**Kick-off: folding crop-spraying drone, 10 litre**

Small farms and spraying contractors need to treat terraces, wet fields and orchard corners that a tractor can't reach. They buy from dealers and carry the machine in a van or pick-up. We want a four-to-six-rotor, battery-powered spraying drone in the middle price class. Cost matters, but a field failure costs us more. Plan for 300 a year.

**Flight**
- 10 litres (10 kg) of liquid; take-off mass at most 25 kg, the limit of its licence class.
- Full thrust at least 1.6 times take-off weight, also on part-used packs.
- Hover at 25 kg on 3.5 kW.
- Power comes from two packs that customers own: 6-cell lithium, 22.2 V, 190 x 76 x 63 mm, 2.2 kg each, changed in the field.

**Spraying**
- Standard flat-fan tips at 3.5 bar; a full tank is emptied within 10 minutes.
- A 3 m strip in one pass from 2 m above the crop.
- The filler takes a DIN 61 canister cap (60 x 6 thread) and is reached with the packs in place.

**Handling**
- Ready to fly: within 1.8 m square. Folded: within 750 mm square and 700 mm high.
- One person folds it by hand, without tools, loose parts or unplugging.
- 50 mm clear of the ground everywhere but at the feet.
- Stands on a 20 degree bank, full or empty. Survives a 3 g landing on two feet.

**Environment**
- Spray mist, fertiliser, rinsing with water, sun, 0 to 40 °C.
- Blades, nozzles and strainer are changed with hand tools.

We have machining, sheet metal, tube work, welding, and an assembly and electronics bench. Regular suppliers cast, forge, extrude, mould, form and print, and make circuit boards and coatings. Neither we nor they work fibre laminates.

## Design

## What 25 kg asks of each part

- **Rotors.** 25 kg is 245 N, so each of four rotors holds 61 N in hover. The 1.6 target asks for 98 N; I size for 117 N.
- **Landing.** 25 kg x 3 g on two feet is 368 N per foot.
- **Spray.** 10 L in 10 minutes is 1 L/min at 3.5 bar.
- **Mass budget.** 25 kg less liquid and packs leaves 10.6 kg. I budget 10 kg.

## Four rotors, folding sideways

| Choice | Taken | Alternative | Why it loses |
|---|---|---|---|
| Rotors | four of 686 mm, within 1.61 m square | six of about 560 mm, within 1.8 m | same disc area, 1.5 m², with two more motors and hinges |
| Fold | sideways, 130° | downward | the pod's end would hang about 7 mm above the ground (398 − 350 − 41) |
| Packs | in series, 44.4 V | in parallel, 22.2 V | hover draws 158 A, not 79 A, so the same leads in the arms heat four times as much |
| Arm joint | threaded sleeve over two faces | hinge pin alone | 0.1 mm of pin play across a 12 mm tongue lets the rotor rock 2.9 mm |
| Arm tube | aluminium | carbon | it would save about 0.4 kg, but nobody here works laminate |

Four rotors have a price: the craft can't fly on three. So the flight controller holds it inside a boundary, set well within an area kept clear of people.

The rotors stand 650 mm from the centre and the hinges 300 mm. The 315 mm blades swing back beside the 350 mm outer arms. Folded, the widest point is a blade's trailing edge: 2 x (266 + 28 + 39) = 666 mm. The other way it is about 635 mm.

The tank hangs under the middle, with the packs flat on top of it. The filler sits on a neck 228 mm out to one side, clear of packs and canopy.

## From rotor to centre plates

The arm is 32 x 2 tube. At the outer root clamp full thrust gives 117 N x 528 mm = 62 N m, or 48 MPa on the turned end. 6061-T6 yields at about 240 MPa. Two clamps 36 mm apart hold the arm, and the outer one takes 117 x 569 / 36 = 1.85 kN. The upper plate is therefore an unbroken ring 39 mm wide.

The hinge carries 117 N x 350 mm = 41 N m. Fork and tongue meet on flat faces. An M44 x 1.5 sleeve screws onto the fork and wedges on a 45° cone behind the tongue's flange. The pin only guides. Seven turns free the sleeve, which stays on the arm. An O-ring brakes it; whether that keeps it from shaking loose must be shown on a vibration table.

## Standing and landing

Legs dropped straight from the arms would stand on a 279 mm square. With the centre of mass as high as the arms, 398 mm, that tips at about 19°, short of the 20° bank. Splaying the shins 23° widens the stance to about 409 mm and gives 27°.

The middle of the foot is then 100 mm outside the leg's upper part. A hard landing bends it with 368 N x 100 mm = 37 N m, or 98 MPa in 20 x 1.5 tube.

The tank's ears are bolted to clamps round the legs, 28 mm inside them. Its weight so hangs from the arms, outside the centre plates.

## Lift, torque and current

Each motor drives its propeller directly, which leaves no gear to seal against spray.

- **Torque.** Full thrust needs about 4.2 N m at 4,430 rpm. The motor gives 3.7 N m continuously and 5 N m at peak, so full thrust is for bursts.
- **Current and voltage.** At 120 rpm/V the motor makes 0.08 N m/A, so 4.2 N m takes about 53 A. Its back voltage is 4,430 / 120 = 37 V, which leaves room when the two packs together sag to 41 V.
- **Bearings.** Two 6901 bearings carry the shaft. The 117 N of thrust goes through the lower one to a shoulder in the motor base.
- **Blades.** A blade of about 57 g, with its centre 143 mm from the axis, pulls 1.8 kN. Its root carries that at 1,800 / (17.8 x 6.5) = 16 MPa on average, and about three times as much at the hole's edge. Moist PA6-GF30 breaks at about 110 MPa, but weld line, heat and fatigue lower that, so roots must survive spin cycles at 40 °C before release.

## Spray circuit

Two size 015 tips pass 0.64 L/min each at 3.5 bar, so 10 L lasts 7.8 minutes. They hang under the rear rotors, 957 mm apart, with both fans across the line of flight. The pump is rated 5 L/min open, which should leave a margin under pressure. Hoses run down inside the drop rods, so the liquid in the circuit never touches aluminium. The strainer comes out with the outlet cap.

## Materials and processes at 300 a year

| Pieces | Material | Process | What it asks of the shape |
|---|---|---|---|
| Centre plates, hub straps | 6061-T6 | laser | flat; precise holes cut small, then drilled or reamed |
| Root clamps, tees, tank clamps, pods, covers, hubs | 6061-T6 | milled | few set-ups |
| Hinge halves, lock sleeve, motor base and bell, rod socket, mast foot | 6061-T6 | turned, then milled or drilled | round about one axis |
| Arm tubes, drop rods, canopy brackets | 6061-T6 | sawn, drilled; arm ends turned | stock sections |
| Legs | 6061-T6 | bent | one bend, radius four diameters |
| Battery tray, pump bracket | 5052-H32 | laser, brake | inside radius equal to thickness |
| Tank | HDPE | rotationally moulded | even 3 mm wall, rounded edges, drafted slots |
| Tank necks | HDPE | turned, spin-welded | round flange |
| Outlet cap | acetal | turned | round |
| Canopy | ABS | vacuum formed, painted | 3° draft |
| Blades | PA6-GF30 | injection moulded | two hands, 1,200 of each a year |
| Rotor can | mild steel | turned, painted | plain ring |
| Shaft; pivot sleeves, spacer, retainer | stainless 420; 303 | turned; shaft ground | run-out for the wheel |
| Mast | 7075-T6 | sawn | plain rod |
| Distribution board | FR4 | etched, coated | four heavy copper layers |

Bought: stators and magnet rings, bearings, speed and flight controllers, receiver, power module, satellite antenna, level probe, battery and arm straps, pump, nozzles, hoses, fittings, connectors, fuse, filler cap and fasteners. All screws are stainless.

## Wires and hoses through the fold

Each arm's two power wires and signal lead run in one 10 mm loom through an 18 mm bore in the hinge. The pin sits 14 mm to one side to leave that way free. Folding draws out an estimated 25 mm, and the loom has 35 mm of slack. The spray hoses run outside, below the rear arms, and bend with the fold.

The packs plug in at the rear of the lower plate. A 200 A fuse links them. Each speed controller limits its supply to 55 A.

## Assembly and service

1. Clamps, fuse and electronics go on the lower plate.
2. Each motor is built and screwed to its pod. The cover carrying the speed controller closes the pod.
3. Arms are bonded, riveted and pinned, with the rolled-up strap slid on before the hinge; then the loom and pod are fitted.
4. Arms slide into the root clamps, a cross screw sets each, and the upper plate closes the frame.
5. The tank, with tray and pump, goes up from below. The legs pass through its slack clamps into the tees, and the clamps are tightened last.
6. Hoses, nozzles, canopy, mast and propellers follow.

To change a blade, both pivot bolts of its propeller and the strap come off. A pod cover opens with four screws.

## Check against the brief

| Target | Verdict |
|---|---|
| 10 L | met by sums: 8.0 L upright part, 2.2 L hopper, about 0.7 L in neck and ribs |
| 25 kg take-off | **missed on the present estimate**: the 10 kg budget gives 24.4 kg, but the pieces add up to about 11.4 kg, and wires and rear hoses to about 0.4 kg, so 26.2 kg. Fill to 25 kg on the scales, about 8.8 L, until 1.2 kg is saved. The aluminium parts, pods first, must lose that and what the strainer's valve and the stronger hinge locks add; their strength is to be reworked |
| Thrust 1.6 times weight | 1.9 at 25 kg, about 1.8 at 26.2 kg, for 10 seconds at a time, and 1.5 at 25 kg after that; to be tested. The buyer must say whether 10 seconds are enough; if not, the battery plugs must carry the 170 A or so that 1.6 takes |
| 3.5 kW hover | to be tested; the ideal is 2.0 kW, so 58% overall efficiency is needed |
| Customers' packs | to be tried with real packs: they fit the bay, but the 3 mm between them and the nearest screw heads can't take the straps and their 3 mm buckles together. So the buckles sit beside the packs, 12 mm above the tray, and only doubled webbing, 2.4 mm, runs over the top |
| 3.5 bar, 10 minutes | 7.8 minutes by tip rating; pump to be tested at pressure |
| 3 m strip | to be tested in the downwash |
| DIN 61 filler, packs in place | met: 60 x 6 thread, cap from 193 mm out, packs end at 76 mm |
| 1.8 m open | met, 1.61 m |
| 750 mm square folded, 700 mm high | met, 666 x 635 mm and 607 mm |
| Folding by hand | met for the motion; **missed** by sums for the lock: to keep the 42 mm face closed at 41 N m takes about 6 kN, or some 50 N m on the sleeve at a friction of 0.15, more than a hand gives. A wider face alone would need as much torque, so a lever clamp must be worked out |
| 50 mm ground clearance | 56 mm under the outlet elbow as drawn; a full, warm tank may sag by 6 mm at most, to be measured |
| 20° bank | met, 27° |
| 3 g landing | leg holds by sums, with 98 MPa, and at most 138 across its bolt holes, against 240; whole craft to be drop-tested |
| Spray, rinsing, heat | coated board and potted speed controllers, but the flight controller has only the canopy, which is open below; a wet one drops the craft, so it, the receiver and the power module are sealed types, with their plugs bedded in silicone; to be tested. Against sun and fertiliser, blades and hoses still need UV-stable grades, and the open motors sealed bearings and coated windings |
| Hand-tool service | met for blades and nozzles; **missed** for a clogged strainer, which can't come out before the tank is empty |
| Middle price | not costed; parts and labour must be priced at 300 a year before release |

Weak spots, and their cures:
- Friction alone would let a folded arm swing in the van, so a hook-and-loop strap ties it to its own inner tube, against the stop of the fold. In flight the strap is rolled up on that tube. Its eye keeps it there, as the brief wants no loose parts.
- A full-power burst can draw 223 A through the 200 A fuse, and if that blows, the craft falls. At 223 / 200 = 1.12 times its rating a MIDI fuse lasts for minutes, so the flight controller holds bursts to 10 seconds. After that it holds each rotor to 93 N, which draws about 159 A in all and still lifts 1.5 times 25 kg. The battery plugs set that limit, as they carry 160 A continuously; to be tested at 40 °C.
- The outlet has no shut-off valve, so the tank is emptied before the strainer is cleaned. If it clogs, chemicals run over the hands, so it must move into the suction hose, behind a valve, and a plain gasket must seal the cap in its place; the room for strainer and valve is to be worked out.
- There is no stop button; pulling a battery plug cuts the power. That puts a hand between running rotors, so the radio disarms all four first.

The lighter parts, the stronger hinge lock, the valve and the moved strainer aren't in the model that follows. Next:
1. Draw and weigh hinge lock, valve, strainer and gasket, then save the weight: holds up release.
2. Try out motor stop, boundary and fuse, finish the tests named above, and price parts and labour: holds up release.

design.py (build123d, millimetres) builds the pieces and their assembly, and ends with product, the parts list, where each made piece names the folder of its shop programs. Its other words: bodies: what moves as one, the first standing still; joins: how the copies of a body hold; joints: a tree, each at 0 in the pose drawn; stops: copies that meet at the end of a range; couples: gears, screws, belts and cables; cables: drawn only; order: each copy with the way it comes from, and how far; show: about six seconds of the product at work; carries: the load of its use; yearly: how many are made in a year; spec: the ratings, loads, sizes and flows of such a product; drives: what moves each axis; tools: tool points with their payload; balances: it walks, flies, swims or balances. Part 1 of 3:

FILE: design.py
"""Folding 10 litre spraying quadcopter. The front is -y; arm pieces have x along the arm, outward."""
import functools
import math
from collections import namedtuple

from build123d import *


# ---------------------------------------------------------------- layout
ARM_ANGLES = (225, 315, 45, 135)  # front left, front right, rear right, rear left
ROTOR_ANGLES = (136, 28, 145, 42)
ROTOR_R, ARM_Z = 650, 398
TUBE_D, TUBE_WALL = 32, 2
BOND, TUBE_BOND = 0.1, 0.3  # room for adhesive on the diameter: between machined faces, and round drawn tube, which strays by 0.25
TUBE_END_D, TUBE_RUN_OUT = 31.9, 2  # an arm tube is turned to size where the root clamps or the pod's collar take it
LEAD = 0.5  # lead-in chamfers
EDGE_BREAK = 0.3  # chamfers on the rims of the rotor can
PRESS = 0.03  # interference of a ground pin or shaft in a reamed hole
PITCH = {3: 0.5, 4: 0.7, 5: 0.8}
CLEAR = {3: 3.4, 4: 4.5, 5: 5.5}

# ---------------------------------------------------------------- centre body
CLAMP_W, CLAMP_H, CLAMP_T, CLAMP_SLIT = 50, 37, 10, 2.5
CLAMP_RS, CLAMP_SCREW_Y = (81, 117), 20.5
LOCATING_HOLE = 4.1  # a screw in the outer clamp enters the tube, and sets the arm's depth and roll
PLATE_T = 2.5
PLATE_FLAT, PLATE_DIAGONAL, PLATE_CORNER = 113, 126, 5
DECK_Z, ROOF_Z = ARM_Z - CLAMP_H / 2, ARM_Z + CLAMP_H / 2
NOTCH_W, NOTCH_Y = 104, -84
WINDOW_FLAT = 74  # it leaves an unbroken ring, 39 wide, for the push of the arms
CANOPY_FLAT, CANOPY_DIAGONAL, CANOPY_Z, CANOPY_H = 120, 132, 388, 54
CANOPY_WALL, CANOPY_DRAFT, CANOPY_CORNER, CANOPY_EDGE, CANOPY_NOTCH = 1.7, 3, 9, 4.5, 34.5
BRACKET_W, BRACKET_H, BRACKET_R, BRACKET_SCREW_R, BRACKET_SCREW_Y = 22, 12, 102, 107, 7
BOARD_FLAT, BOARD_DIAGONAL, BOARD_T, STANDOFF_L, STANDOFF_D = 56, 65, 2, 10, 4.2
BOARD_HOLES, BOARD_HOLE_D = [(x, y) for x in (-49, 49) for y in (-22, 22)], 3.2
BOARD_Z = DECK_Z - PLATE_T + STANDOFF_L
XT60_W, XT60_H, XT60_POLES, XT60_NOSE, XT60_HOLE, SOCKET_L, PLUG_L = 15.6, 8.2, 7.2, 7, 4.5, 16, 8  # Amass XT60, upright
SOCKET_X, SOCKET_Y = 40, 12
SIGNAL_PLUG, SIGNAL_SEAT, SIGNAL_Y = (14, 8, 3), 5, 26
BATTERY_PADS, BATTERY_HOLE = [(14, 44), (-14, 44)], 4.6  # plus, minus
MODULE_PADS = [(-52, 4), (-52, -4)]
PUMP_PADS = [(14, -46), (6, -46)]
PACK_PLUGS, PACK_PLUG_SIZE, PACK_PLUG_SCREWS, PACK_POLES = [(27, 102), (-27, 102)], (28, 14, 22), 38, 13
FUSE_Y, FUSE_SIZE, FUSE_STUDS, FUSE_SCREW_X = 66, (54, 18, 14), 30, 23  # holder of a MIDI fuse
PAD_T, CONTROLLER_SIZE = 2, (48, 72, 16)
MODULE_AT, MODULE_SIZE = (-94, 0), (30, 50, 14)
RECEIVER_AT, RECEIVER_SIZE = (-8, -71), (36, 22, 11)
PUMP_PLUG_AT, PUMP_PLUG_SIZE = (-23, -80), (22, 8, 16)
MAST_AT, MAST_TAB_W, MAST_D, MAST_TOP = (132, 25), 36, 4, 590
MAST_FOOT_D, MAST_FOOT_H, MAST_SEAT, ANTENNA_D = 24, 34, 15, 72

# ---------------------------------------------------------------- arm and its fold
ROOT_R, HINGE_R, FOLD = 76, 300, 130
PIN_Y, PIN_D, PIN_L, KNUCKLE_R, KNUCKLE_FILLET, KNUCKLE_ROOM = 14, 5, 22, 5, 3.1, 7.8
TONGUE_W, TONGUE_PLAY, PIN_PLAY, WIRE_BORE, WIRE_FLARE, LOOM_D = 12, 0.3, 0.1, 18, 1, 10
FITTING_D, FORK_L, TONGUE_L, TONGUE_TIP_D, TONGUE_TAPER = 37, 59, 55, 34, 6
FORK_FLOOR, TONGUE_FLOOR, FLUSH_X = 27, 20, 43  # from the pin
RIVET_D, RIVET_HOLE = 4, 4.1  # blind rivets clock and back up the joints on the tubes, and are drilled out to change one
FLUSH_D, FLUSH_HOLE, FLUSH_HEAD, FLUSH_HEAD_H = 3.2, 3.3, 6.7, 1.3  # countersunk ones under the hinge, where the sleeve passes
SINK_D, SINK_ANGLE = 8.5, 120  # their seat keeps the largest ISO 15984 head clear of the sleeve's lip
CORD, GLAND_W, DRAG_RING_D, DRAG_RING_X = 1.5, 2, 35, 16.5  # the O-ring under the sleeve's lip keeps it from shaking loose
LOCK_THREAD, LOCK_PITCH, LOCK_FROM, LOCK_TO = 44, 1.5, 25, 15  # M44 x 1.5
FLANGE_D, FLANGE_L = 42.3, 14.5  # it ends in a 45 degree cone, on which the sleeve's lip wedges
SLEEVE_D, SLEEVE_L, SLEEVE_END_D, SLEEVE_TAPER, SLEEVE_BORE, SLEEVE_LIP_D = 50, 43, 47, 4, 42.4, 37.3
SLEEVE_THREAD_L, SLEEVE_TRAVEL, FLUTES, FLUTE_D, FLUTE_DEPTH = 12, 48, 12, 8, 0.9
SIDE_FLAT = 18  # rivet seats on tees and pod collars
TIE_R, LEAD_TIE_R, TIE_W, TIE_T, TIE_DROP = 416, 163, 4.5, 1.3, 36
COUPLING_R, COUPLING_L, COUPLING_D = 514, 38, 14
ARM_STRAP_R, ARM_STRAP_W, ARM_STRAP_D = 215, 20, 43  # rolled up on the inner tube, between tee and hinge; it ties the folded arm

# ---------------------------------------------------------------- legs
LEG_R, LEG_D, LEG_WALL, LEG_TOP, KNEE_Z, KNEE_RADIUS, SPLAY = 197, 20, 1.5, 379, 240, 80, 23
FOOT_H, FOOT_EDGE = 5, 2
TEE_L, TEE_NECK, TEE_SOCKET_D, TEE_DROP = 26, 21, 25, 51
TEE_BOLT, TEE_BOLT_HOLE, TEE_SEAT, TEE_SEAT_D, TEE_SLIT, TEE_SLIT_TOP = 33, 4.2, 11.7, 9, 2.5, 24  # a cross bolt clocks the leg and draws the slit socket shut
BAND_D, BAND_H, BAND_TAB_W, BAND_TAB_L, BAND_SLIT, BAND_SLIT_X, BAND_SCREW_X = 25, 11, 14, 35, 2.5, 21.5, 16

# ---------------------------------------------------------------- tank
TANK_WALL, TANK_EDGE, TANK_BLEND = 3, 10, 3
TANK_TOP, TANK_CHINE, TANK_BOTTOM = 303, 178, 124
TANK_LEFT, TANK_RIGHT, TANK_HALF, TANK_DIAGONAL = -140, 182, 120, 158
FLOOR_LEFT, FLOOR_RIGHT, FLOOR_HALF, RIGHT_CHINE = -76, 96, 72, 226
BULGE_X, BULGE_W = -10, 104
BULGE_SIDE = [(100, 278), (138, 243), (138, 203), (100, 138)]  # y, z of the rib on front and rear
NECK_SIDE = [(120, 300), (120, 208), (250, 259), (292, 290), (292, 300)]  # x, z of the filler neck
NECK_HALF, NECK_TIP_HALF, NECK_TAPER_X = 57, 30, 256
Neck = namedtuple("Neck", "d pitch length bore pilot flange")  # a threaded neck that is spin-welded into the tank
FILLER_X, FILLER_Z, FILLER, NECK_FLANGE_T = 228, NECK_SIDE[0][1], Neck(60, 6, 32, 46, 52, 68), 2  # DIN 61
EAR_BOLT_R, EAR_R, EAR_W, EAR_Z, EAR_H, EAR_EDGE = 169, 184, 44, 282, 16, 6
EAR_SLOT, EAR_FLOAT, EAR_DRAFT = 9, 2, 2  # each ear is forked, so that it shrinks off the mould and floats along its slot
EAR_SLEEVE_D, EAR_WASHER_T = 8, 1.2  # a sleeve takes the bolt's pull
TANK_PARTING = EAR_Z + EAR_H / 2 + 1
SUMP_AT, SUMP_D, SUMP_LOW_D, SUMP_Z = (40, -28), 84, 64, 118
DRAIN = Neck(50, 2, 16, 42, 47, 60)
OUTLET_D, OUTLET_LOW_D, OUTLET_H, OUTLET_RIM, OUTLET_FLOOR, OUTLET_MOUTH = 66, 52, 22.5, 6, 8, 3
GASKET_T, GASKET_SQUEEZE = 1.5, 0.3  # as fitted, and how much thicker it is free
ELBOW_THREAD, ELBOW_PITCH, ELBOW_DROP, ELBOW_REACH, PROBE_X = 13.16, 1.337, 26, 30, -18  # G1/4
INSERT_D, INSERT_L, INSERT_HOLE = 5, 8, 10
TRAY_T, TRAY_X0, TRAY_X1, TRAY_FRONT, TRAY_REAR, TRAY_LIP, TRAY_LIP_X0 = 2, -150, 72, -120, 108, 16, -116
TRAY_GAP, TRAY_HOLE, TRAY_WASHER_T = 3, 5.5, 1  # the straps pass under the tray, and its holes float by the moulding's scatter
TRAY_SCREWS = [(x, y) for x in (-108, 52) for y in (-84, 91)]
TRAY_SLOTS, TRAY_SLOT = [(-138, y) for y in (-44, 0, 44)], (8, 28)
BAY_Y, BAY_HALF, BAY_STOP_W, BAY_STOP_H = 5, 77, 120, 12  # two 6S packs, 190 x 76 x 63, slide in from the left to the stop
GRIP_PADS, GRIP_PAD = [(-20, BAY_Y + side * BAY_HALF / 2) for side in (-1, 1)], (160, 40, 1)
WEBBING_XS, WEBBING_W, WEBBING_T, WEBBING_SLOT = (-80, 25), 25, 1.2, (28, 4)  # two straps round both packs
PUMP_Y, PUMP_SLOPE, PUMP_BEND_X = -32, 40, -84
SHELF_T, SHELF_W, SHELF_FOOT, SHELF_L, SHELF_HOLE = 2, 62, 58, 66, 5  # pump bracket
SHELF_SCREWS = [(x, PUMP_Y + y) for x in (-60, -36) for y in (-19, 19)]
PUMP_SCREWS = [(x, y) for x in (-56, -16) for y in (-24, 24)]
PUMP_PORT_X, PUMP_PORT_DROP, PUMP_PORT_HALF, PUMP_AXIS_DROP = -5, 40, 38, 26

# ---------------------------------------------------------------- motor pod; z from the arm's axis
POD_RADIUS, POD_W, POD_BACK, POD_TOP, POD_BOTTOM, POD_CORNER = 41, 64, -55, 18.5, -13.5, 3
POD_WALL, POD_ROOF, POD_BOSS_R, POD_FILLET = 2.5, 3.5, 4.5, 5.2
COLLAR_END, COLLAR_FLOOR, COLLAR_RIVET_X, COLLAR_WAY = -95, -58, -70, 22
LUG_L, LUG_W, LUG_Z, LUG_SCREW_Z, LUG_SEAT_Y, LUG_SEAT_D = 10, 13, -26, -22, 5.5, 6
KEEL_Z, COLLAR_SLIT, COLLAR_SLIT_X = -18, 2.5, -63
VENTS, VENT_L, VENT_W, VENT_DEPTH = [(x, z) for x in (-25, 5) for z in (-6, 0, 6, 12)], 24, 3, 8
PHASE_X, PHASE_SLOT, PHASE_STEP = -31, (18, 8), 4.5
WEEP_X, WEEP_D = -46, 3
COVER_T, COVER_SCREWS = 4, [(x, y) for x in (-49, 24) for y in (-26, 26)]
FINS, FIN_X, FIN_STEP, FIN_T, FIN_H, FIN_L = 8, -24, 5, 1.6, 4, 60
ESC_X, ESC_SIZE = -11, (56, 38, 13)
PHASE_SOCKET_AT, PHASE_SOCKET, PHASE_NOSE, PHASE_PLUG_L = (-5, 14), (12, 16, 8), 6, 8  # the socket's mouth, on top of the speed controller
ROD_X, ROD_D, ROD_BORE, ROD_L, ROD_PLAY = 27, 18, 12, 188, 0.3
ROD_SOCKET_D, ROD_SOCKET_L, ROD_SEAT, NOZZLE_SEAT, NOZZLE_HEAD_D = 24, 42, 18, 12, 25
ROD_SCREW_Y, ROD_FLAT, ROD_FLAT_D = 8, 0.7, 8  # two screws clock the socket under the cover
NOZZLE_TURNS = (-45, 45)  # from the rear right and rear left arm: both fans lie across the line of flight, and the valves face each other
HOSE_D, HOSE_BORE, HOSE_BEND, HOSE_ENTRY, HOSE_SEAT = 8, 5, 18, 9.5, 10  # the hose runs on down the rod into the nozzle, so no aluminium is wetted
ROD_WINDOW_W, ROD_WINDOW_L, ROD_WAY_TOP = 9, 7.5, 13

# ---------------------------------------------------------------- motor; z from the top of the pod
MOTOR_D, CAN_WALL, CAN_FROM, CAN_TO, CAN_GROOVE_Z, CAN_GROOVE_DEPTH = 85, 1.5, 2.5, 39, 8, 0.3
BASE_D, BASE_H, PILOT_D, PILOT_H, BASE_PCD, BASE_TOP = 50, 7, 30, 2, 40, 37
STATOR_D, STATOR_BORE, STATOR_Z, STATOR_H, STATOR_SLOTS, AIR_GAP, MAGNETS = 76, 30, 11, 22, 36, 0.5, 42
SHAFT_D, BEARING_D, BEARING_W, INNER_RING_D, BEARING_ZS = 12, 24, 6, 15.8, (4, 31)  # 6901
SPACER_D, RETAINER_T, SHAFT_HEAD_H, SHAFT_RELIEF_D, SHAFT_RELIEF_W = 15, 2.5, 3, 11.4, 2
BELL_SKIRT, BELL_WEB, BELL_TOP, BELL_EDGE, BELL_BOSS_D, BELL_BOSS_TOP = 35.5, 45, 48.5, 2, 33, 53
BELL_WINDOWS, BELL_WINDOW_R, BELL_WINDOW_W, BELL_WINDOW_ARC, BELL_GROOVE_Z = 6, 29, 13, 22, 42.5

# ---------------------------------------------------------------- propeller, 27 inches
PIVOT_R, HUB_PCD, HUB_T, HUB_END_R, HUB_MID_R, STRAP_T, KEY_HOLE = 28, 23, 5, 14, 17.5, 3, 7.6
HUB_SCREW_ANGLES = (60, 120, 240, 300)  # an oblong, so that the hub fits only with its nuts in the bell's windows
STRAP_EYE, STRAP_WINDOW, STRAP_WINDOW_X = 9, 6, 15
ROOT_T, ROOT_RADIUS, BLADE_HOLE, BLADE_FOLD, POST_D, POST_REACH = 6.5, 14, 10.2, 85, 5, 9
# The bolt clamps hub and strap on the shoulders of a sleeve, whose spigots take the blade's pull of 1.8 kN
PIVOT_D, PIVOT_BORE, PIVOT_SLEEVE_D, PIVOT_HOLE, SPIGOT_PLAY, SPIGOT_SHORT = 5, 5.1, 10, 7, 0.06, 0.3
WASHER_D, WASHER_T, BLADE_PLAY, NUT_WASHER_T = 24, 0.5, 0.3, 1  # the play leaves room for the moulded root and its washers to stray and swell
BLADE_RING_D, BLADE_CORD, BLADE_GLAND_W, BLADE_RING_DEPTH = 16, 2, 2.5, 1.35  # an O-ring under the lower washer takes up the play and gives the blade its friction
PIVOT_GAP = ROOT_T + 2 * WASHER_T + BLADE_PLAY
# Along the blade from its pivot; y and z of trailing and leading edge; thickness; height of the edges.
BLADE_ROWS = [
    (15, -ROOT_RADIUS, ROOT_RADIUS, 0, 0, ROOT_T, ROOT_T),
    (25, -17, 14.5, -2, 0.5, 6, 4.5),
    (42, -31, 17.5, -12, 4, 5.4, 1.6),
    (60, -39, 22, -18, 7, 4.6, 1),
    (90, -38, 23, -15.5, 7.5, 4.2, 1),
    (140, -33, 21, -9.5, 6.5, 3.8, 1),
    (195, -27, 17, -6, 4, 3.2, 1),
    (252, -21, 13, -4, 2, 2.6, 1),
    (298, -17, 8.5, -3, 0.5, 2, 1),
    (308, -17, 7, -2, 1, 2, 1),
    (315, -18, -2, 4, 7, 2, 1.6),
]

# ---------------------------------------------------------------- holes
UP, DOWN = (Align.CENTER, Align.CENTER, Align.MIN), (Align.CENTER, Align.CENTER, Align.MAX)
PX, NX, PY, NY, PZ, NZ = (1, 0, 0), (-1, 0, 0), (0, 1, 0), (0, -1, 0), (0, 0, 1), (0, 0, -1)
Bore = namedtuple("Bore", "at way d depth kind", defaults=["plain"])  # kind: plain, sunk (for a flush rivet), tapped (through) or blind (tapped)


def sin(degrees):
    return math.sin(math.radians(degrees))


def cos(degrees):
    return math.cos(math.radians(degrees))


def tan(degrees):
    return math.tan(math.radians(degrees))


def polar(radius, angle, across=0):
    return radius * cos(angle) - across * sin(angle), radius * sin(angle) + across * cos(angle)


def circle_of(diameter, count=4, start=45):
    return [polar(diameter / 2, start + 360 * k / count) for k in range(count)]


def octagon(flat, diagonal):
    corner = diagonal * math.sqrt(2) - flat
    return [polar(flat, angle, side * corner) for angle in (0, 90, 180, 270) for side in (-1, 1)]


CANOPY_SCREW_Z = ROOF_Z - BRACKET_H / 2
CANOPY_SCREW_R = CANOPY_FLAT - (CANOPY_SCREW_Z - CANOPY_Z) * tan(CANOPY_DRAFT)
BRACKET_L = CANOPY_SCREW_R - CANOPY_WALL / cos(CANOPY_DRAFT) - BRACKET_R
WALL_NORMAL = Vector(cos(CANOPY_DRAFT), 0, sin(CANOPY_DRAFT))
CANOPY_SEAT = Vector(BRACKET_R + BRACKET_L, 0, CANOPY_SCREW_Z) + WALL_NORMAL * CANOPY_WALL
CLAMP_SCREWS = [polar(r, angle, side * CLAMP_SCREW_Y) for angle in ARM_ANGLES for r in CLAMP_RS for side in (-1, 1)]
BRACKET_ANGLES = (270, 0, 90, 180)
BRACKET_SCREWS = [polar(BRACKET_SCREW_R, angle, side * BRACKET_SCREW_Y) for angle in BRACKET_ANGLES for side in (-1, 1)]
PACK_SCREWS = [(x + side * PACK_PLUG_SCREWS / 2, y) for x, y in PACK_PLUGS for side in (-1, 1)]
FUSE_SCREWS = [(side * FUSE_SCREW_X, FUSE_Y) for side in (-1, 1)]
EAR_BOLTS = [polar(EAR_BOLT_R, angle) for angle in ARM_ANGLES]
INNER_TUBE_L = HINGE_R - FORK_FLOOR - ROOT_R
OUTER_TUBE_L = ROTOR_R + COLLAR_FLOOR - HINGE_R - TONGUE_FLOOR
KNEE_RUN = KNEE_RADIUS * tan(SPLAY / 2)
SOLE_Z = (LEG_D / 2 - FOOT_EDGE) * sin(SPLAY) + FOOT_EDGE * (1 - cos(SPLAY))
THIGH_L = LEG_TOP - KNEE_Z - KNEE_RUN
SHIN_L = (KNEE_Z - SOLE_Z) / cos(SPLAY) - KNEE_RUN - FOOT_H
POST_X, POST_Y = polar(POST_REACH, BLADE_FOLD, ROOT_RADIUS + POST_D / 2)
POSTS = [(i * (PIVOT_R + POST_X), j * POST_Y) for i in (-1, 1) for j in (-1, 1)]
POST_H = PIVOT_GAP - 0.5  # short of the strap, which sits on the sleeves
HUB_SCREWS = [polar(HUB_PCD / 2, angle) for angle in HUB_SCREW_ANGLES]
JAW_H = (CLAMP_H - CLAMP_SLIT) / 2
QUARTERS = [(math.copysign(1, cos(angle)), math.copysign(1, sin(angle))) for angle in ARM_ANGLES]
SOCKET_POLES = [[(i * SOCKET_X, j * (SOCKET_Y + side * XT60_POLES / 2)) for side in (-1, 1)] for i, j in QUARTERS]  # minus, plus

CLAMP_HOLES = [
    Bore((0, -CLAMP_SCREW_Y, CLAMP_H / 2), NZ, 3, 9, "blind"),
    Bore((0, -CLAMP_SCREW_Y, -CLAMP_H / 2), PZ, 3, 9, "blind"),
    Bore((0, CLAMP_SCREW_Y, CLAMP_H / 2), NZ, CLEAR[3], JAW_H),
    Bore((0, CLAMP_SCREW_Y, -CLAMP_H / 2), PZ, 3, JAW_H, "tapped"),
    Bore((0, -CLAMP_W / 2, 0), PY, 4, (CLAMP_W - TUBE_D) / 2 + 0.5, "tapped"),
]
BRACKET_HOLES = [
    *[Bore((BRACKET_SCREW_R - BRACKET_R, side * BRACKET_SCREW_Y, BRACKET_H / 2), NZ, 3, BRACKET_H, "tapped") for side in (-1, 1)],
    Bore((BRACKET_L, 0, 0), tuple(-WALL_NORMAL), 4, BRACKET_L + 0.2, "tapped"),
]
CANOPY_HOLES = [Bore((*polar(CANOPY_SEAT.X, a), CANOPY_SEAT.Z - CANOPY_Z), (*polar(-WALL_NORMAL.X, a), -WALL_NORMAL.Z), CLEAR[4], 3) for a in BRACKET_ANGLES]
INNER_TUBE_HOLES = [
    Bore((CLAMP_RS[1] - ROOT_R, -TUBE_D / 2, 0), PY, LOCATING_HOLE, 3),
    *[Bore((LEG_R - ROOT_R, side * TUBE_D / 2, 0), (0, -side, 0), RIVET_HOLE, 3) for side in (-1, 1)],
    Bore((HINGE_R - FLUSH_X - ROOT_R, 0, -TUBE_D / 2), PZ, FLUSH_HOLE, 3),
]
OUTER_TUBE_HOLES = [
    *[Bore((OUTER_TUBE_L + COLLAR_RIVET_X - COLLAR_FLOOR, side * TUBE_D / 2, 0), (0, -side, 0), RIVET_HOLE, 3) for side in (-1, 1)],
    Bore((FLUSH_X - TONGUE_FLOOR, 0, -TUBE_D / 2), PZ, FLUSH_HOLE, 3),
]
FORK_RIVET, TONGUE_RIVET = (Bore((side * FLUSH_X, 0, -FITTING_D / 2), PZ, FLUSH_HOLE, 3, "sunk") for side in (-1, 1))
TEE_HOLES = [Bore((0, side * SIDE_FLAT, 0), (0, -side, 0), RIVET_HOLE, 3) for side in (-1, 1)]
TEE_BOLT_WAY = Bore((TEE_SEAT, 0, -TEE_BOLT), NX, TEE_BOLT_HOLE, 2 * TEE_SEAT)
LEG_HOLE = Bore((LEG_D / 2, 0, ARM_Z - TEE_BOLT - LEG_TOP), NX, TEE_BOLT_HOLE, LEG_D)
BAND_HOLES = [
    Bore((EAR_BOLT_R - LEG_R, 0, BAND_H), NZ, 5, BAND_H, "tapped"),
    Bore((-BAND_SCREW_X, BAND_TAB_W / 2, BAND_H / 2), NY, CLEAR[4], (BAND_TAB_W - BAND_SLIT) / 2),
    Bore((-BAND_SCREW_X, -BAND_TAB_W / 2, BAND_H / 2), PY, 4, (BAND_TAB_W - BAND_SLIT) / 2, "tapped"),
]
POD_COVER_HOLES = [Bore((x, y, POD_BOTTOM), PZ, 3, 8, "blind") for x, y in COVER_SCREWS]
POD_MOTOR_HOLES = [Bore((x, y, POD_TOP), NZ, CLEAR[4], POD_ROOF) for x, y in circle_of(BASE_PCD)]
POD_SIDE_HOLES = [Bore((COLLAR_RIVET_X, side * SIDE_FLAT, 0), (0, -side, 0), RIVET_HOLE, 3) for side in (-1, 1)]
LUG_X = COLLAR_END + LUG_L / 2
LUG_HOLES = [Bore((LUG_X, LUG_SEAT_Y, LUG_SCREW_Z), NY, CLEAR[3], LUG_SEAT_Y), Bore((LUG_X, -COLLAR_SLIT / 2, LUG_SCREW_Z), NY, 3, LUG_W / 2 + 2, "tapped")]
BASE_HOLES = [Bore((x, y, 0), PZ, 4, BASE_H, "tapped") for x, y in circle_of(BASE_PCD)]
BELL_HOLES = [Bore((x, y, BELL_BOSS_TOP), NZ, 4, BELL_BOSS_TOP - CAN_TO, "tapped") for x, y in HUB_SCREWS]
SHAFT_END = BEARING_ZS[0] + 0.3  # short of the inner ring's face, so that the retainer clamps the ring
SHAFT_HOLE = Bore((0, 0, SHAFT_END), PZ, 5, 10, "blind")
ROD_SOCKET_HOLES = [Bore((0, side * ROD_SCREW_Y, 0), NZ, 4, 7.5, "blind") for side in (-1, 1)]
ROD_CROSS_HOLE = Bore((ROD_FLAT - ROD_SOCKET_D / 2, 0, ROD_SEAT / 2 - ROD_SOCKET_L), PX, TEE_BOLT_HOLE, 3)
NOZZLE_CROSS_HOLE = Bore((NOZZLE_HEAD_D / 2 - ROD_FLAT, 0, -NOZZLE_SEAT / 2), NX, TEE_BOLT_HOLE, 3.5)
ROD_HOLES = [  # one for the nozzle, and one for the socket on either arm
    Bore((*polar(ROD_D / 2, angle), z), (*polar(-1, angle), 0), 4, (ROD_D - ROD_BORE) / 2 + 0.5, "tapped")
    for angle, z in [(0, NOZZLE_SEAT / 2), *[(180 - angle, ROD_L - ROD_SEAT / 2) for angle in NOZZLE_TURNS]]
]
MAST_FOOT_HOLE = Bore((0, 0, 0), PZ, 4, 9, "blind")
MAST_SET_HOLE = Bore((6, 0, MAST_FOOT_H - 6), NX, 3, 5, "tapped")


def sink_depth(d):
    """How far down a flush rivet's countersink has narrowed to a diameter."""
    return (SINK_D - d) / 2 / tan(SINK_ANGLE / 2)


def drill(holes):
    """Cuts holes into the part being built; under a blind thread the tap drill runs on three pitches."""
    for at, way, d, depth, kind in holes:
        with Locations(Plane(at, z_dir=way)):
            Cylinder(d / 2, depth, align=UP, mode=Mode.SUBTRACT)
            if kind == "blind":
                Cylinder((d - PITCH[d]) / 2, depth + 3 * PITCH[d], align=UP, mode=Mode.SUBTRACT)
            if kind == "sunk":
                Cone(SINK_D / 2, d / 2, sink_depth(d), align=UP, mode=Mode.SUBTRACT)


def spot_face(hole, d):
    """A flat seat round the mouth of a hole in a round face."""
    drill([Bore(hole.at, tuple(-Vector(hole.way)), d, d)])


def turn(profile, axis=Axis.Z, mode=Mode.ADD):
    """Revolves a closed profile of (radius, length) points about Z or X into the part being built."""
    about_z = axis == Axis.Z
    with BuildSketch(Plane.XZ if about_z else Plane.XY) as section:
        Polygon(*[(r, s) if about_z else (s, r) for r, s in profile], align=None)
    revolve(section.sketch, axis, mode=mode)


def near(vertices, *points):
    """The vertex nearest to each point."""
    return [vertices.sort_by_distance((*point, 0))[0] for point in points]


# ================================================================ centre body
def make_lower_plate():
    tab_from = PLATE_FLAT - 10
    with BuildPart() as plate:
        with BuildSketch() as outline:
            Polygon(*octagon(PLATE_FLAT, PLATE_DIAGONAL), align=None)
            with Locations((0, NOTCH_Y)):
                Rectangle(NOTCH_W, PLATE_FLAT, align=(Align.CENTER, Align.MAX), mode=Mode.SUBTRACT)
            with Locations((tab_from, MAST_AT[1])):
                Rectangle(MAST_AT[0] + MAST_TAB_W / 2 - tab_from, MAST_TAB_W, align=(Align.MIN, Align.CENTER))
            fillet(outline.vertices(), PLATE_CORNER)
            with Locations(*CLAMP_SCREWS, *PACK_SCREWS, *FUSE_SCREWS):
                Circle(CLEAR[3] / 2, mode=Mode.SUBTRACT)
            with Locations(*BOARD_HOLES):
                Circle(STANDOFF_D / 2, mode=Mode.SUBTRACT)
            with Locations(MAST_AT):
                Circle(CLEAR[4] / 2, mode=Mode.SUBTRACT)
            with Locations(*PACK_PLUGS):
                RectangleRounded(PACK_PLUG_SIZE[0] + 0.5, PACK_PLUG_SIZE[1] + 0.5, 2, mode=Mode.SUBTRACT)
        extrude(amount=PLATE_T)
    return plate.part


def make_upper_plate():
    with BuildPart() as plate:
        with BuildSketch() as outline:
            Polygon(*octagon(PLATE_FLAT, PLATE_DIAGONAL), align=None)
            Polygon(*octagon(WINDOW_FLAT, WINDOW_FLAT), align=None, mode=Mode.SUBTRACT)
            fillet(outline.vertices(), PLATE_CORNER)
            with Locations(*CLAMP_SCREWS, *BRACKET_SCREWS):
                Circle(CLEAR[3] / 2, mode=Mode.SUBTRACT)
        extrude(amount=PLATE_T)
    return plate.part


def make_root_clamp():
    with BuildPart() as clamp:
        with BuildSketch(Plane.YZ):
            Rectangle(CLAMP_W, CLAMP_H)
            Circle(TUBE_D / 2, mode=Mode.SUBTRACT)
        extrude(amount=CLAMP_T / 2, both=True)
        chamfer(clamp.faces().sort_by(Axis.X)[-1].inner_wires()[0].edges(), LEAD)
        Box(CLAMP_T, CLAMP_W, CLAMP_SLIT, align=(Align.CENTER, Align.MIN, Align.CENTER), mode=Mode.SUBTRACT)
        drill(CLAMP_HOLES)
    return clamp.part


def make_canopy_bracket():
    lean = BRACKET_H / 2 * tan(CANOPY_DRAFT)
    with BuildPart() as bracket:
        with BuildSketch(Plane.XZ):
            Polygon((0, -BRACKET_H / 2), (BRACKET_L + lean, -BRACKET_H / 2), (BRACKET_L - lean, BRACKET_H / 2), (0, BRACKET_H / 2), align=None)
        extrude(amount=BRACKET_W / 2, both=True)
        drill(BRACKET_HOLES)
        drill([Bore((BRACKET_L, 0, 0), tuple(WALL_NORMAL), 4, 1)])
    return bracket.part


@functools.cache
def canopy_form(inset, below=0):
    """The canopy as a solid, less inset all round, carried on below its rim."""
    side = inset / cos(CANOPY_DRAFT)
    with BuildPart() as form:
        for z in (-below, CANOPY_H - inset):
            less = side + z * tan(CANOPY_DRAFT)
            with BuildSketch(Plane.XY.offset(z)):
                Polygon(*octagon(CANOPY_FLAT - less, CANOPY_DIAGONAL - less), align=None)
        loft(ruled=True)
        fillet([e for e in form.edges() if e.bounding_box().size.Z > 1], CANOPY_CORNER - inset)
        fillet(form.faces().sort_by(Axis.Z)[-1].edges(), CANOPY_EDGE - inset)
    return form.part


def make_canopy():
    with BuildPart() as canopy:
        add(canopy_form(0))
        add(canopy_form(CANOPY_WALL, 1), mode=Mode.SUBTRACT)
        for angle in ARM_ANGLES:
            with BuildSketch(Plane(origin=(0, 0, 0), x_dir=(*polar(1, angle + 90), 0), z_dir=(*polar(1, angle), 0))):
                SlotCenterToCenter(2 * (ARM_Z - CANOPY_Z), CANOPY_NOTCH, rotation=90)
            extrude(amount=2 * CANOPY_FLAT, mode=Mode.SUBTRACT)
        drill(CANOPY_HOLES)
    return canopy.part


def make_distribution_board():
    with BuildPart() as board:
        with BuildSketch():
            Polygon(*octagon(BOARD_FLAT, BOARD_DIAGONAL), align=None)
            with Locations(*BOARD_HOLES):
                Circle(BOARD_HOLE_D / 2, mode=Mode.SUBTRACT)
            with Locations(*BATTERY_PADS):
                Circle(BATTERY_HOLE / 2, mode=Mode.SUBTRACT)
            with Locations(*[pole for poles in SOCKET_POLES for pole in poles]):
                Circle(XT60_HOLE / 2, mode=Mode.SUBTRACT)
        extrude(amount=BOARD_T)
    return board.part


MAST_FOOT_OUTSIDE = [(5.5, MAST_FOOT_H), (6, MAST_FOOT_H - LEAD), (6, 20), (9.5, 4), (MAST_FOOT_D / 2, 3), (MAST_FOOT_D / 2, 0)]


def make_mast_foot():
    with BuildPart() as foot:
        turn([(0, MAST_FOOT_H), *MAST_FOOT_OUTSIDE, (0, 0)])
        drill([Bore((0, 0, MAST_FOOT_H), NZ, MAST_D + BOND, MAST_SEAT), MAST_FOOT_HOLE, MAST_SET_HOLE])
    return foot.part


MAST_Z = DECK_Z + MAST_FOOT_H - MAST_SEAT


def make_mast():
    with BuildPart() as mast:
        Cylinder(MAST_D / 2, MAST_TOP - MAST_Z, align=UP)
    return mast.part


# ================================================================ arm
def tube_end(tip, seat_to):
    """The turned end of an arm tube as (radius, length) points: lead-in, seat, and a shallow run-out that leaves no notch."""
    way = math.copysign(1, seat_to - tip)
    return [(TUBE_END_D / 2 - LEAD, tip), (TUBE_END_D / 2, tip + way * LEAD), (TUBE_END_D / 2, seat_to), ((TUBE_D + TUBE_BOND) / 2, seat_to + way * TUBE_RUN_OUT)]


INNER_TUBE_END = tube_end(0, CLAMP_RS[1] + CLAMP_T / 2 - ROOT_R)
OUTER_TUBE_END = tube_end(OUTER_TUBE_L, OUTER_TUBE_L + COLLAR_END - COLLAR_FLOOR)


def arm_tube(length, end, holes):
    with BuildPart() as tube:
        with BuildSketch(Plane.YZ):
            Circle(TUBE_D / 2)
            Circle(TUBE_D / 2 - TUBE_WALL, mode=Mode.SUBTRACT)
        extrude(amount=length)
        turn([*end, (end[-1][0], end[0][1])], Axis.X, Mode.SUBTRACT)
        drill(holes)
    return tube.part


def make_inner_tube():
    return arm_tube(INNER_TUBE_L, INNER_TUBE_END, INNER_TUBE_HOLES)


def make_outer_tube():
    return arm_tube(OUTER_TUBE_L, OUTER_TUBE_END, OUTER_TUBE_HOLES)


def cut_groove(floor_d, start, width, axis):
    turn([(floor_d / 2, start), (floor_d / 2 + 3, start), (floor_d / 2 + 3, start + width), (floor_d / 2, start + width)], axis, Mode.SUBTRACT)


SEAT_R = (TUBE_D + TUBE_BOND) / 2
# Turned profiles as (radius, length), each from the tube's end toward the pin.
FORK_SOCKET = [(FITTING_D / 2 - LEAD, -FORK_L), (FITTING_D / 2, LEAD - FORK_L), (FITTING_D / 2, -LOCK_FROM),
               (LOCK_THREAD / 2 - 1, -LOCK_FROM), (LOCK_THREAD / 2, 1 - LOCK_FROM)]
FORK_NOSE = [(LOCK_THREAD / 2, -LOCK_TO - 1), (FLANGE_D / 2, -LOCK_TO), (FLANGE_D / 2, KNUCKLE_R)]
FORK_BORE = [(SEAT_R + LEAD, -FORK_L), (SEAT_R, LEAD - FORK_L), (SEAT_R, -FORK_FLOOR), (WIRE_BORE / 2 + 1, -FORK_FLOOR), (WIRE_BORE / 2, 1 - FORK_FLOOR)]


def on_cone(d):
    return d / 2, FLANGE_L - (d - FITTING_D) / 2


def wire_mouth(side):
    """The flared mouth of the loom's way, in the hinge half on that side of the pin."""
    return [(WIRE_BORE / 2, side * WIRE_FLARE), (WIRE_BORE / 2 + WIRE_FLARE, 0), (WIRE_BORE / 2 + WIRE_FLARE, -side * KNUCKLE_R)]


TONGUE_OUTSIDE = [(TONGUE_TIP_D / 2, TONGUE_L), (FITTING_D / 2, TONGUE_L - TONGUE_TAPER), on_cone(FITTING_D), on_cone(FLANGE_D), (FLANGE_D / 2, -KNUCKLE_R)]
TONGUE_BORE = [(SEAT_R + LEAD, TONGUE_L), (SEAT_R, TONGUE_L - LEAD), (SEAT_R, TONGUE_FLOOR), (WIRE_BORE / 2 + 1, TONGUE_FLOOR), (WIRE_BORE / 2, TONGUE_FLOOR - 1)]


def hinge_outline(side):
    """A hinge half seen along its pin: the stop face, the knuckle, and the bevel that ends the fold."""
    bevel = (180 - FOLD) / 2
    with BuildSketch() as outline:
        corners = [(0, -LOCK_THREAD), (0, PIN_Y), (side * FORK_L, PIN_Y + FORK_L * tan(bevel)), (side * FORK_L, -LOCK_THREAD)]
        Polygon(*corners[::-side], align=None)
        with Locations((0, PIN_Y)):
            Circle(KNUCKLE_R)
        fillet(near(outline.vertices(), (0, PIN_Y - KNUCKLE_R), (side * KNUCKLE_R * cos(bevel), PIN_Y + KNUCKLE_R * sin(bevel))), KNUCKLE_FILLET)
    return outline.sketch


def make_hinge_fork():
    with BuildPart() as fork:
        turn([*FORK_SOCKET, *FORK_NOSE, *wire_mouth(-1)[::-1], *FORK_BORE[::-1]], Axis.X)
        extrude(hinge_outline(-1), amount=LOCK_THREAD, both=True, mode=Mode.INTERSECT)
        with Locations((-KNUCKLE_ROOM, 0, 0)):
            Box(FORK_L, LOCK_THREAD, TONGUE_W + TONGUE_PLAY, align=(Align.MIN, Align.MIN, Align.CENTER), mode=Mode.SUBTRACT)
        drill([Bore((0, PIN_Y, LOCK_THREAD / 2), NZ, PIN_D - PRESS, LOCK_THREAD), FORK_RIVET])
    return fork.part


def make_hinge_tongue():
    with BuildPart() as tongue:
        turn([*TONGUE_OUTSIDE, *wire_mouth(1)[::-1], *TONGUE_BORE[::-1]], Axis.X)
        cut_groove(DRAG_RING_D, DRAG_RING_X - GLAND_W / 2, GLAND_W, Axis.X)
        extrude(hinge_outline(1), amount=LOCK_THREAD, both=True, mode=Mode.INTERSECT)
        drill([Bore((0, PIN_Y, side * TONGUE_W / 2), (0, 0, side), 2 * KNUCKLE_ROOM, LOCK_THREAD) for side in (-1, 1)])
        drill([Bore((0, PIN_Y, TONGUE_W), NZ, PIN_D + PIN_PLAY, 2 * TONGUE_W), TONGUE_RIVET])
    return tongue.part


SLEEVE_END = SLEEVE_L - LOCK_FROM
SLEEVE_OUTSIDE = [(SLEEVE_END_D / 2, -LOCK_FROM), (SLEEVE_END_D / 2, SLEEVE_TAPER - LOCK_FROM), (SLEEVE_D / 2, 1.5 * SLEEVE_TAPER - LOCK_FROM),
                  (SLEEVE_D / 2, SLEEVE_END - SLEEVE_TAPER), (SLEEVE_END_D / 2 - 1, SLEEVE_END)]
SLEEVE_MOUTH = (LOCK_THREAD / 2 + LEAD, -LOCK_FROM)
SLEEVE_INSIDE = [on_cone(SLEEVE_BORE), on_cone(SLEEVE_LIP_D), (SLEEVE_LIP_D / 2, SLEEVE_END)]
FLUTE_R = SLEEVE_D / 2 - FLUTE_DEPTH + FLUTE_D / 2


def make_lock_sleeve():
    thread_end = SLEEVE_THREAD_L - LOCK_FROM
    with BuildPart() as sleeve:
        turn([*SLEEVE_OUTSIDE[::-1], SLEEVE_MOUTH, (LOCK_THREAD / 2, LEAD - LOCK_FROM), (LOCK_THREAD / 2, thread_end), (SLEEVE_BORE / 2, thread_end), *SLEEVE_INSIDE], Axis.X)
        with BuildSketch(Plane.YZ):
            with PolarLocations(FLUTE_R, FLUTES):
                Circle(FLUTE_D / 2)
        extrude(amount=SLEEVE_L, both=True, mode=Mode.SUBTRACT)
    return sleeve.part


# ================================================================ legs
def tee_outline():
    with BuildSketch() as outline:
        Circle(FITTING_D / 2)
        Rectangle(TEE_L, TEE_DROP, align=(Align.CENTER, Align.MAX))
        fillet([v for v in outline.vertices() if -TEE_NECK < v.Y < -1], 6)
        Rectangle(2 * SIDE_FLAT, 3 * TEE_DROP, mode=Mode.INTERSECT)
    return outline.sketch


def make_leg_tee():
    with BuildPart() as tee:
        extrude(Plane.YZ * tee_outline(), amount=TEE_L / 2, both=True)
        drill([Bore((-TEE_L / 2, 0, 0), PX, TUBE_D + TUBE_BOND, TEE_L)])
        chamfer(tee.faces().sort_by(Axis.X)[-1].inner_wires()[0].edges(), LEAD)
        split(bisect_by=Plane.XY.offset(-TEE_NECK))
        with Locations((0, 0, -TEE_DROP)):
            Cylinder(TEE_SOCKET_D / 2, TEE_DROP - TEE_NECK, align=UP)
        drill([Bore((0, 0, -TEE_DROP), PZ, LEG_D + TUBE_BOND, LEG_TOP - ARM_Z + TEE_DROP)])
        chamfer(tee.faces().sort_by(Axis.Z)[0].inner_wires()[0].edges(), LEAD)
        with BuildSketch(Plane.XZ):
            with Locations((0, -TEE_DROP)):
                SlotCenterToCenter(2 * (TEE_DROP - TEE_SLIT_TOP), TEE_SLIT, rotation=90)
        extrude(amount=-TEE_SOCKET_D, mode=Mode.SUBTRACT)
        drill([*TEE_HOLES, TEE_BOLT_WAY, *[Bore((side * TEE_SEAT, 0, -TEE_BOLT), (side, 0, 0), TEE_SEAT_D, TEE_SEAT_D) for side in (-1, 1)]])
    return tee.part


def make_leg():
    with BuildPart() as leg:
        with BuildLine(Plane.XZ) as path:
            Line((0, 0), (0, -THIGH_L))
            knee = CenterArc((KNEE_RADIUS, -THIGH_L), KNEE_RADIUS, 180, SPLAY)
            Line(knee @ 1, knee @ 1 + knee % 1 * SHIN_L)
        with BuildSketch():
            Circle(LEG_D / 2)
            Circle(LEG_D / 2 - LEG_WALL, mode=Mode.SUBTRACT)
        sweep(path=path.line)
        drill([LEG_HOLE])
    return leg.part


def band_outline():
    with BuildSketch() as outline:
        Circle(BAND_D / 2)
        with Locations((-BAND_TAB_L / 2 + BAND_TAB_W / 4, 0)):
            SlotOverall(BAND_TAB_L + BAND_TAB_W / 2, BAND_TAB_W)
        fillet(near(outline.vertices(), (-BAND_D / 2, BAND_TAB_W / 2), (-BAND_D / 2, -BAND_TAB_W / 2)), 2.6)
    return outline.sketch


def make_tank_clamp():
    with BuildPart() as band:
        extrude(band_outline(), amount=BAND_H)
        drill([Bore((0, 0, 0), PZ, LEG_D, BAND_H)])
        chamfer(band.faces().sort_by(Axis.Z)[0].inner_wires()[0].edges(), LEAD)
        with BuildSketch():
            with Locations((-BAND_SLIT_X / 2, 0)):
                SlotCenterToCenter(BAND_SLIT_X, BAND_SLIT)
            with Locations((-BAND_SLIT_X, BAND_TAB_W / 2)):
                SlotCenterToCenter(BAND_TAB_W, BAND_SLIT, rotation=90)
        extrude(amount=BAND_H, mode=Mode.SUBTRACT)
        drill(BAND_HOLES)
    return band.part


# ================================================================ tank
def mirrored(points):
    return [*points, *[(-a, b) for a, b in reversed(points)]]


def rounded_block(views, edge, inset):
    """The solid common to several (plane, outline) views, with all edges rounded, less inset all round."""
    with BuildPart() as block:
        for k, (plane, outline) in enumerate(views):
            with BuildSketch(plane):
                Polygon(*outline, align=None)
                offset(amount=-edge, kind=Kind.INTERSECTION)
            extrude(amount=500, both=True, mode=Mode.INTERSECT if k else Mode.ADD)
        offset(amount=edge - inset, kind=Kind.ARC)
    return block.part


@functools.cache
def tank_form(inset):
    """The tank as a solid, less inset all round."""
    corner = TANK_DIAGONAL * math.sqrt(2)
    half_plan = [(TANK_RIGHT, corner - TANK_RIGHT), (corner - TANK_HALF, TANK_HALF), (TANK_HALF - corner, TANK_HALF), (TANK_LEFT, corner + TANK_LEFT)]
    plan = [*half_plan, *[(x, -y) for x, y in reversed(half_plan)]]
    side = [(TANK_LEFT, TANK_TOP), (TANK_LEFT, TANK_CHINE), (FLOOR_LEFT, TANK_BOTTOM), (FLOOR_RIGHT, TANK_BOTTOM), (TANK_RIGHT, RIGHT_CHINE), (TANK_RIGHT, TANK_TOP)]
    end = mirrored([(FLOOR_HALF, TANK_BOTTOM), (TANK_HALF, TANK_CHINE), (TANK_HALF, TANK_TOP)])
    root, tip = NECK_SIDE[0][0], NECK_SIDE[-1][0]
    neck_plan = [(root, -NECK_HALF), (NECK_TAPER_X, -NECK_HALF), (tip, -NECK_TIP_HALF), (tip, NECK_TIP_HALF), (NECK_TAPER_X, NECK_HALF), (root, NECK_HALF)]
    bulge_plan = [(BULGE_X + i * BULGE_W / 2, j * 2 * TANK_HALF) for i, j in ((-1, -1), (1, -1), (1, 1), (-1, 1))]
    ear_plan = [(TANK_HALF, -EAR_W / 2), (EAR_R, -EAR_W / 2), (EAR_R, EAR_W / 2), (TANK_HALF, EAR_W / 2)]
    ear_side = mirrored([(EAR_R, EAR_Z), (EAR_R, EAR_Z + EAR_H)])
    with BuildPart() as sump:
        with Locations((*SUMP_AT, SUMP_Z + inset)):
            Cone(SUMP_LOW_D / 2 - inset / 3, SUMP_D / 2 - inset / 3, TANK_BOTTOM + 2 - SUMP_Z, align=UP)
    with BuildPart() as insert_pin:
        Cylinder(INSERT_D / 2 + inset, INSERT_HOLE + inset, align=UP)
        fillet(insert_pin.faces().sort_by(Axis.Z)[-1].edges(), 1 + inset)
    with BuildPart() as ear_slot:
        for z in (EAR_Z - 1, TANK_PARTING, EAR_Z + EAR_H + 1):
            with BuildSketch(Plane.XY.offset(z)):
                with Locations((EAR_R, 0)):
                    SlotCenterToCenter(2 * (EAR_R - EAR_BOLT_R + EAR_FLOAT), EAR_SLOT + 2 * inset + 2 * abs(z - TANK_PARTING) * tan(EAR_DRAFT))
        loft(ruled=True)
    swellings = [
        rounded_block([(Plane.XY, neck_plan), (Plane.XZ, NECK_SIDE)], TANK_EDGE - 2, inset),
        rounded_block([(Plane.XY, bulge_plan), (Plane.YZ, mirrored(BULGE_SIDE[::-1]))], TANK_EDGE - 2, inset),
        *[rounded_block([(Plane.XY, [polar(r, angle, y) for r, y in ear_plan]), (Plane.XZ, ear_side)], EAR_EDGE, inset) for angle in ARM_ANGLES],
    ]
    with BuildPart() as form:
        add(rounded_block([(Plane.XY, plan), (Plane.XZ, side), (Plane.YZ, end)], TANK_EDGE, inset))
        for swelling in swellings:
            before = form.part
            add(swelling)
            fillet(new_edges(before, swelling, combined=form.part), TANK_BLEND + inset)
        add(sump.part)
        with PolarLocations(0, len(ARM_ANGLES), ARM_ANGLES[0]):
            add(ear_slot.part, mode=Mode.SUBTRACT)
        # The inserts stand in the mould on carriers, which are unscrewed before the tank shrinks; drawn as pins
        with Locations(*[Location((x, y, TANK_TOP), (180, 0, 0)) for x, y in TRAY_SCREWS], *[(x, y, TANK_BOTTOM) for x, y in SHELF_SCREWS]):
            add(insert_pin.part, mode=Mode.SUBTRACT)
    return form.part


TANK_OPENINGS = [Bore((FILLER_X, 0, FILLER_Z), NZ, FILLER.pilot, 2 * TANK_WALL), Bore((*SUMP_AT, SUMP_Z), PZ, DRAIN.pilot, 2 * TANK_WALL)]


def make_tank():
    with BuildPart() as tank:
        add(tank_form(0))
        add(tank_form(TANK_WALL), mode=Mode.SUBTRACT)
        drill(TANK_OPENINGS)
    return tank.part


def neck_outside(neck):
    lead = neck.pitch / 2
    return [(neck.d / 2 - lead, neck.length), (neck.d / 2, neck.length - lead), (neck.d / 2, NECK_FLANGE_T), (neck.flange / 2, NECK_FLANGE_T), (neck.flange / 2, 0)]


def neck_pilot(neck):
    return [(neck.pilot / 2 - LEAD, -TANK_WALL), (neck.pilot / 2, LEAD - TANK_WALL), (neck.pilot / 2, 0), (neck.flange / 2, 0)]


def thread_end(neck):
    return NECK_FLANGE_T + 1.5 * neck.pitch


def tank_neck(neck):
    with BuildPart() as piece:
        turn([(neck.bore / 2, -TANK_WALL), *neck_pilot(neck)[:-1], *neck_outside(neck)[::-1], (neck.bore / 2, neck.length)])
    return piece.part


def make_filler_neck():
    return tank_neck(FILLER)


def make_drain_neck():
    return tank_neck(DRAIN)


OUTLET_HOLES = [Bore((0, 0, 0), PZ, ELBOW_THREAD, OUTLET_FLOOR, "tapped"), Bore((PROBE_X, 0, 0), PZ, 4, OUTLET_FLOOR, "tapped")]
OUTLET_OUTSIDE = [(OUTLET_LOW_D / 2, 0), (OUTLET_D / 2, OUTLET_H - OUTLET_RIM), (OUTLET_D / 2, OUTLET_H)]
OUTLET_INSIDE = [(DRAIN.d / 2 + LEAD, OUTLET_H), (DRAIN.d / 2 + LEAD, OUTLET_H - OUTLET_MOUTH)]
OUTLET_Z = SUMP_Z - DRAIN.length - GASKET_T - OUTLET_FLOOR

def make_outlet_cap():
    with BuildPart() as cap:
        turn([(0, 0), *OUTLET_OUTSIDE, *OUTLET_INSIDE, (DRAIN.d / 2, OUTLET_H - OUTLET_MOUTH), (DRAIN.d / 2, OUTLET_FLOOR), (0, OUTLET_FLOOR)])
        drill(OUTLET_HOLES)
    return cap.part


BAY_STOP_X = TRAY_X1 + TRAY_T  # where the bend of the stop begins


def tray_floor():
    """The flat part of the tray, up to the bends of its front lip and of the packs' stop."""
    front = TRAY_FRONT + 2 * TRAY_T
    with BuildSketch() as floor:
        step = front + 2 * TRAY_T
        Polygon((TRAY_LIP_X0, front), (TRAY_X1, front), (TRAY_X1, TRAY_REAR), (TRAY_X0, TRAY_REAR), (TRAY_X0, step), (TRAY_LIP_X0, step), align=None)
        fillet(near(floor.vertices(), (TRAY_X1, TRAY_REAR), (TRAY_X0, TRAY_REAR), (TRAY_X0, step)), PLATE_CORNER)
        with Locations((TRAY_X1, BAY_Y)):
            Rectangle(2 * (BAY_STOP_X - TRAY_X1), BAY_STOP_W)
        with Locations(*TRAY_SCREWS):
            Circle(TRAY_HOLE / 2, mode=Mode.SUBTRACT)
        with Locations(*TRAY_SLOTS):
            SlotOverall(TRAY_SLOT[1], TRAY_SLOT[0], rotation=90, mode=Mode.SUBTRACT)
        with Locations(*[(x, BAY_Y + side * (BAY_HALF + WEBBING_SLOT[1] / 2)) for x in WEBBING_XS for side in (-1, 1)]):
            RectangleRounded(*WEBBING_SLOT, 1, mode=Mode.SUBTRACT)
    return floor.sketch


def tray_flange(start, outward, width, height):
    """Adds a flange that is bent up from one end of an edge of the floor."""
    with BuildSketch(Plane(start, x_dir=outward, z_dir=Vector(outward).cross(Vector(PZ)))) as section:
        with Locations((0, 2 * TRAY_T)):
            Circle(2 * TRAY_T)
            Circle(TRAY_T, mode=Mode.SUBTRACT)
            Rectangle(2 * TRAY_T, 2 * TRAY_T, align=(Align.MIN, Align.MAX), mode=Mode.INTERSECT)
        with Locations((TRAY_T, 2 * TRAY_T)):
            Rectangle(TRAY_T, height - 2 * TRAY_T, align=Align.MIN)
    extrude(section.sketch, amount=width)


def make_battery_tray():
    with BuildPart() as tray:
        extrude(tray_floor(), amount=TRAY_T, dir=PZ)
        tray_flange((TRAY_X1, TRAY_FRONT + 2 * TRAY_T, 0), NY, TRAY_X1 - TRAY_LIP_X0, TRAY_LIP)
        tray_flange((BAY_STOP_X, BAY_Y + BAY_STOP_W / 2, 0), PX, BAY_STOP_W, BAY_STOP_H)
    return tray.part


# The pump's seat: the underside of the bracket's slanted leaf, with x running down the slope.
PUMP_SEAT = Pos(PUMP_BEND_X, PUMP_Y, TANK_BOTTOM - SHELF_T) * Rot(0, PUMP_SLOPE, 0)


def make_pump_bracket():
    top = Vector(SHELF_T * tan(PUMP_SLOPE / 2), SHELF_T)
    tip, normal = Vector(polar(SHELF_L, 180 - PUMP_SLOPE)), Vector(polar(SHELF_T, 90 - PUMP_SLOPE))
    with BuildPart() as bracket:
        with BuildSketch(Plane.XZ) as section:
            Polygon((0, 0), (SHELF_FOOT, 0), (SHELF_FOOT, SHELF_T), top, tip + normal, tip, align=None)
            fillet(near(section.vertices(), (0, 0)), 2 * SHELF_T)
            fillet(near(section.vertices(), (top.X, top.Y)), SHELF_T)
        extrude(amount=SHELF_W / 2, both=True)
        drill([Bore((x - PUMP_BEND_X, y - PUMP_Y, 0), PZ, SHELF_HOLE, SHELF_T) for x, y in SHELF_SCREWS])
        with Locations(Rot(0, PUMP_SLOPE, 0)):
            drill([Bore((x, y, 0), PZ, CLEAR[4], SHELF_T) for x, y in PUMP_SCREWS])
    return bracket.part


# ================================================================ motor pod
def pod_outline(less=0):
    with BuildSketch() as outline:
        Circle(POD_RADIUS - less)
        Rectangle(-POD_BACK - less, 2 * POD_RADIUS, align=(Align.MAX, Align.CENTER))
        Rectangle(-4 * POD_BACK, POD_W - 2 * less, mode=Mode.INTERSECT)
        if not less:
            fillet(outline.vertices().group_by(Axis.X)[0], POD_CORNER)
    return outline.sketch


def pod_room():
    """The hollow of the pod, round the four bosses of the cover's screws."""
    with BuildSketch() as room:
        add(pod_outline(POD_WALL))
        with Locations(*COVER_SCREWS):
            Circle(POD_BOSS_R, mode=Mode.SUBTRACT)
        add(room.faces().sort_by(SortBy.AREA)[-1], mode=Mode.REPLACE)
        offset(amount=-POD_FILLET)
        offset(amount=POD_FILLET)
    return room.sketch


def collar_outline():
    with BuildSketch() as outline:
        Circle(FITTING_D / 2)
        Rectangle(LUG_W, -LUG_Z, align=(Align.CENTER, Align.MAX))
        fillet([v for v in outline.vertices() if LUG_Z + 1 < v.Y < -1], POD_FILLET)
        Rectangle(2 * SIDE_FLAT, -3 * LUG_Z, mode=Mode.INTERSECT)
    return outline.sketch


def make_motor_pod():
    with BuildPart() as pod:
        extrude(Plane.YZ.offset(COLLAR_END) * collar_outline(), amount=POD_BACK - COLLAR_END)
        with Locations((COLLAR_END + LUG_L, 0, KEEL_Z)):
            Box(POD_W, POD_W, POD_W, align=(Align.MIN, Align.CENTER, Align.MAX), mode=Mode.SUBTRACT)
        extrude(Pos(0, 0, POD_BOTTOM) * pod_outline(), amount=POD_TOP - POD_BOTTOM)
        extrude(Pos(0, 0, POD_BOTTOM) * pod_room(), amount=POD_TOP - POD_ROOF - POD_BOTTOM, mode=Mode.SUBTRACT)
        turn([(0, COLLAR_END), (TUBE_D / 2 + LEAD, COLLAR_END), (TUBE_D / 2, COLLAR_END + LEAD), (TUBE_D / 2, COLLAR_FLOOR),
              (COLLAR_WAY / 2, COLLAR_FLOOR), (COLLAR_WAY / 2, POD_BACK + 2 * POD_WALL), (0, POD_BACK + 2 * POD_WALL)], Axis.X, Mode.SUBTRACT)
        with BuildSketch():
            with Locations((COLLAR_END, 0)):
                SlotCenterToCenter(2 * (COLLAR_SLIT_X - COLLAR_END), COLLAR_SLIT)
        extrude(amount=LUG_Z, mode=Mode.SUBTRACT)
        for side in (-1, 1):
            with BuildSketch(Plane.XZ.offset(side * POD_W / 2)):
                with Locations(*VENTS):
                    SlotOverall(VENT_L, VENT_W)
            extrude(amount=-side * VENT_DEPTH, mode=Mode.SUBTRACT)
        with BuildSketch(Plane.XY.offset(POD_TOP)):
            Circle(PILOT_D / 2)
            with Locations((PHASE_X, 0)):
                SlotOverall(*PHASE_SLOT, rotation=90)
        extrude(amount=-POD_ROOF, mode=Mode.SUBTRACT)
        drill([*POD_COVER_HOLES, *POD_MOTOR_HOLES, *POD_SIDE_HOLES, *LUG_HOLES, Bore(LUG_HOLES[0].at, PY, LUG_SEAT_D, LUG_W)])
    return pod.part


FIN_XS = [FIN_X + k * FIN_STEP for k in range(FINS)]
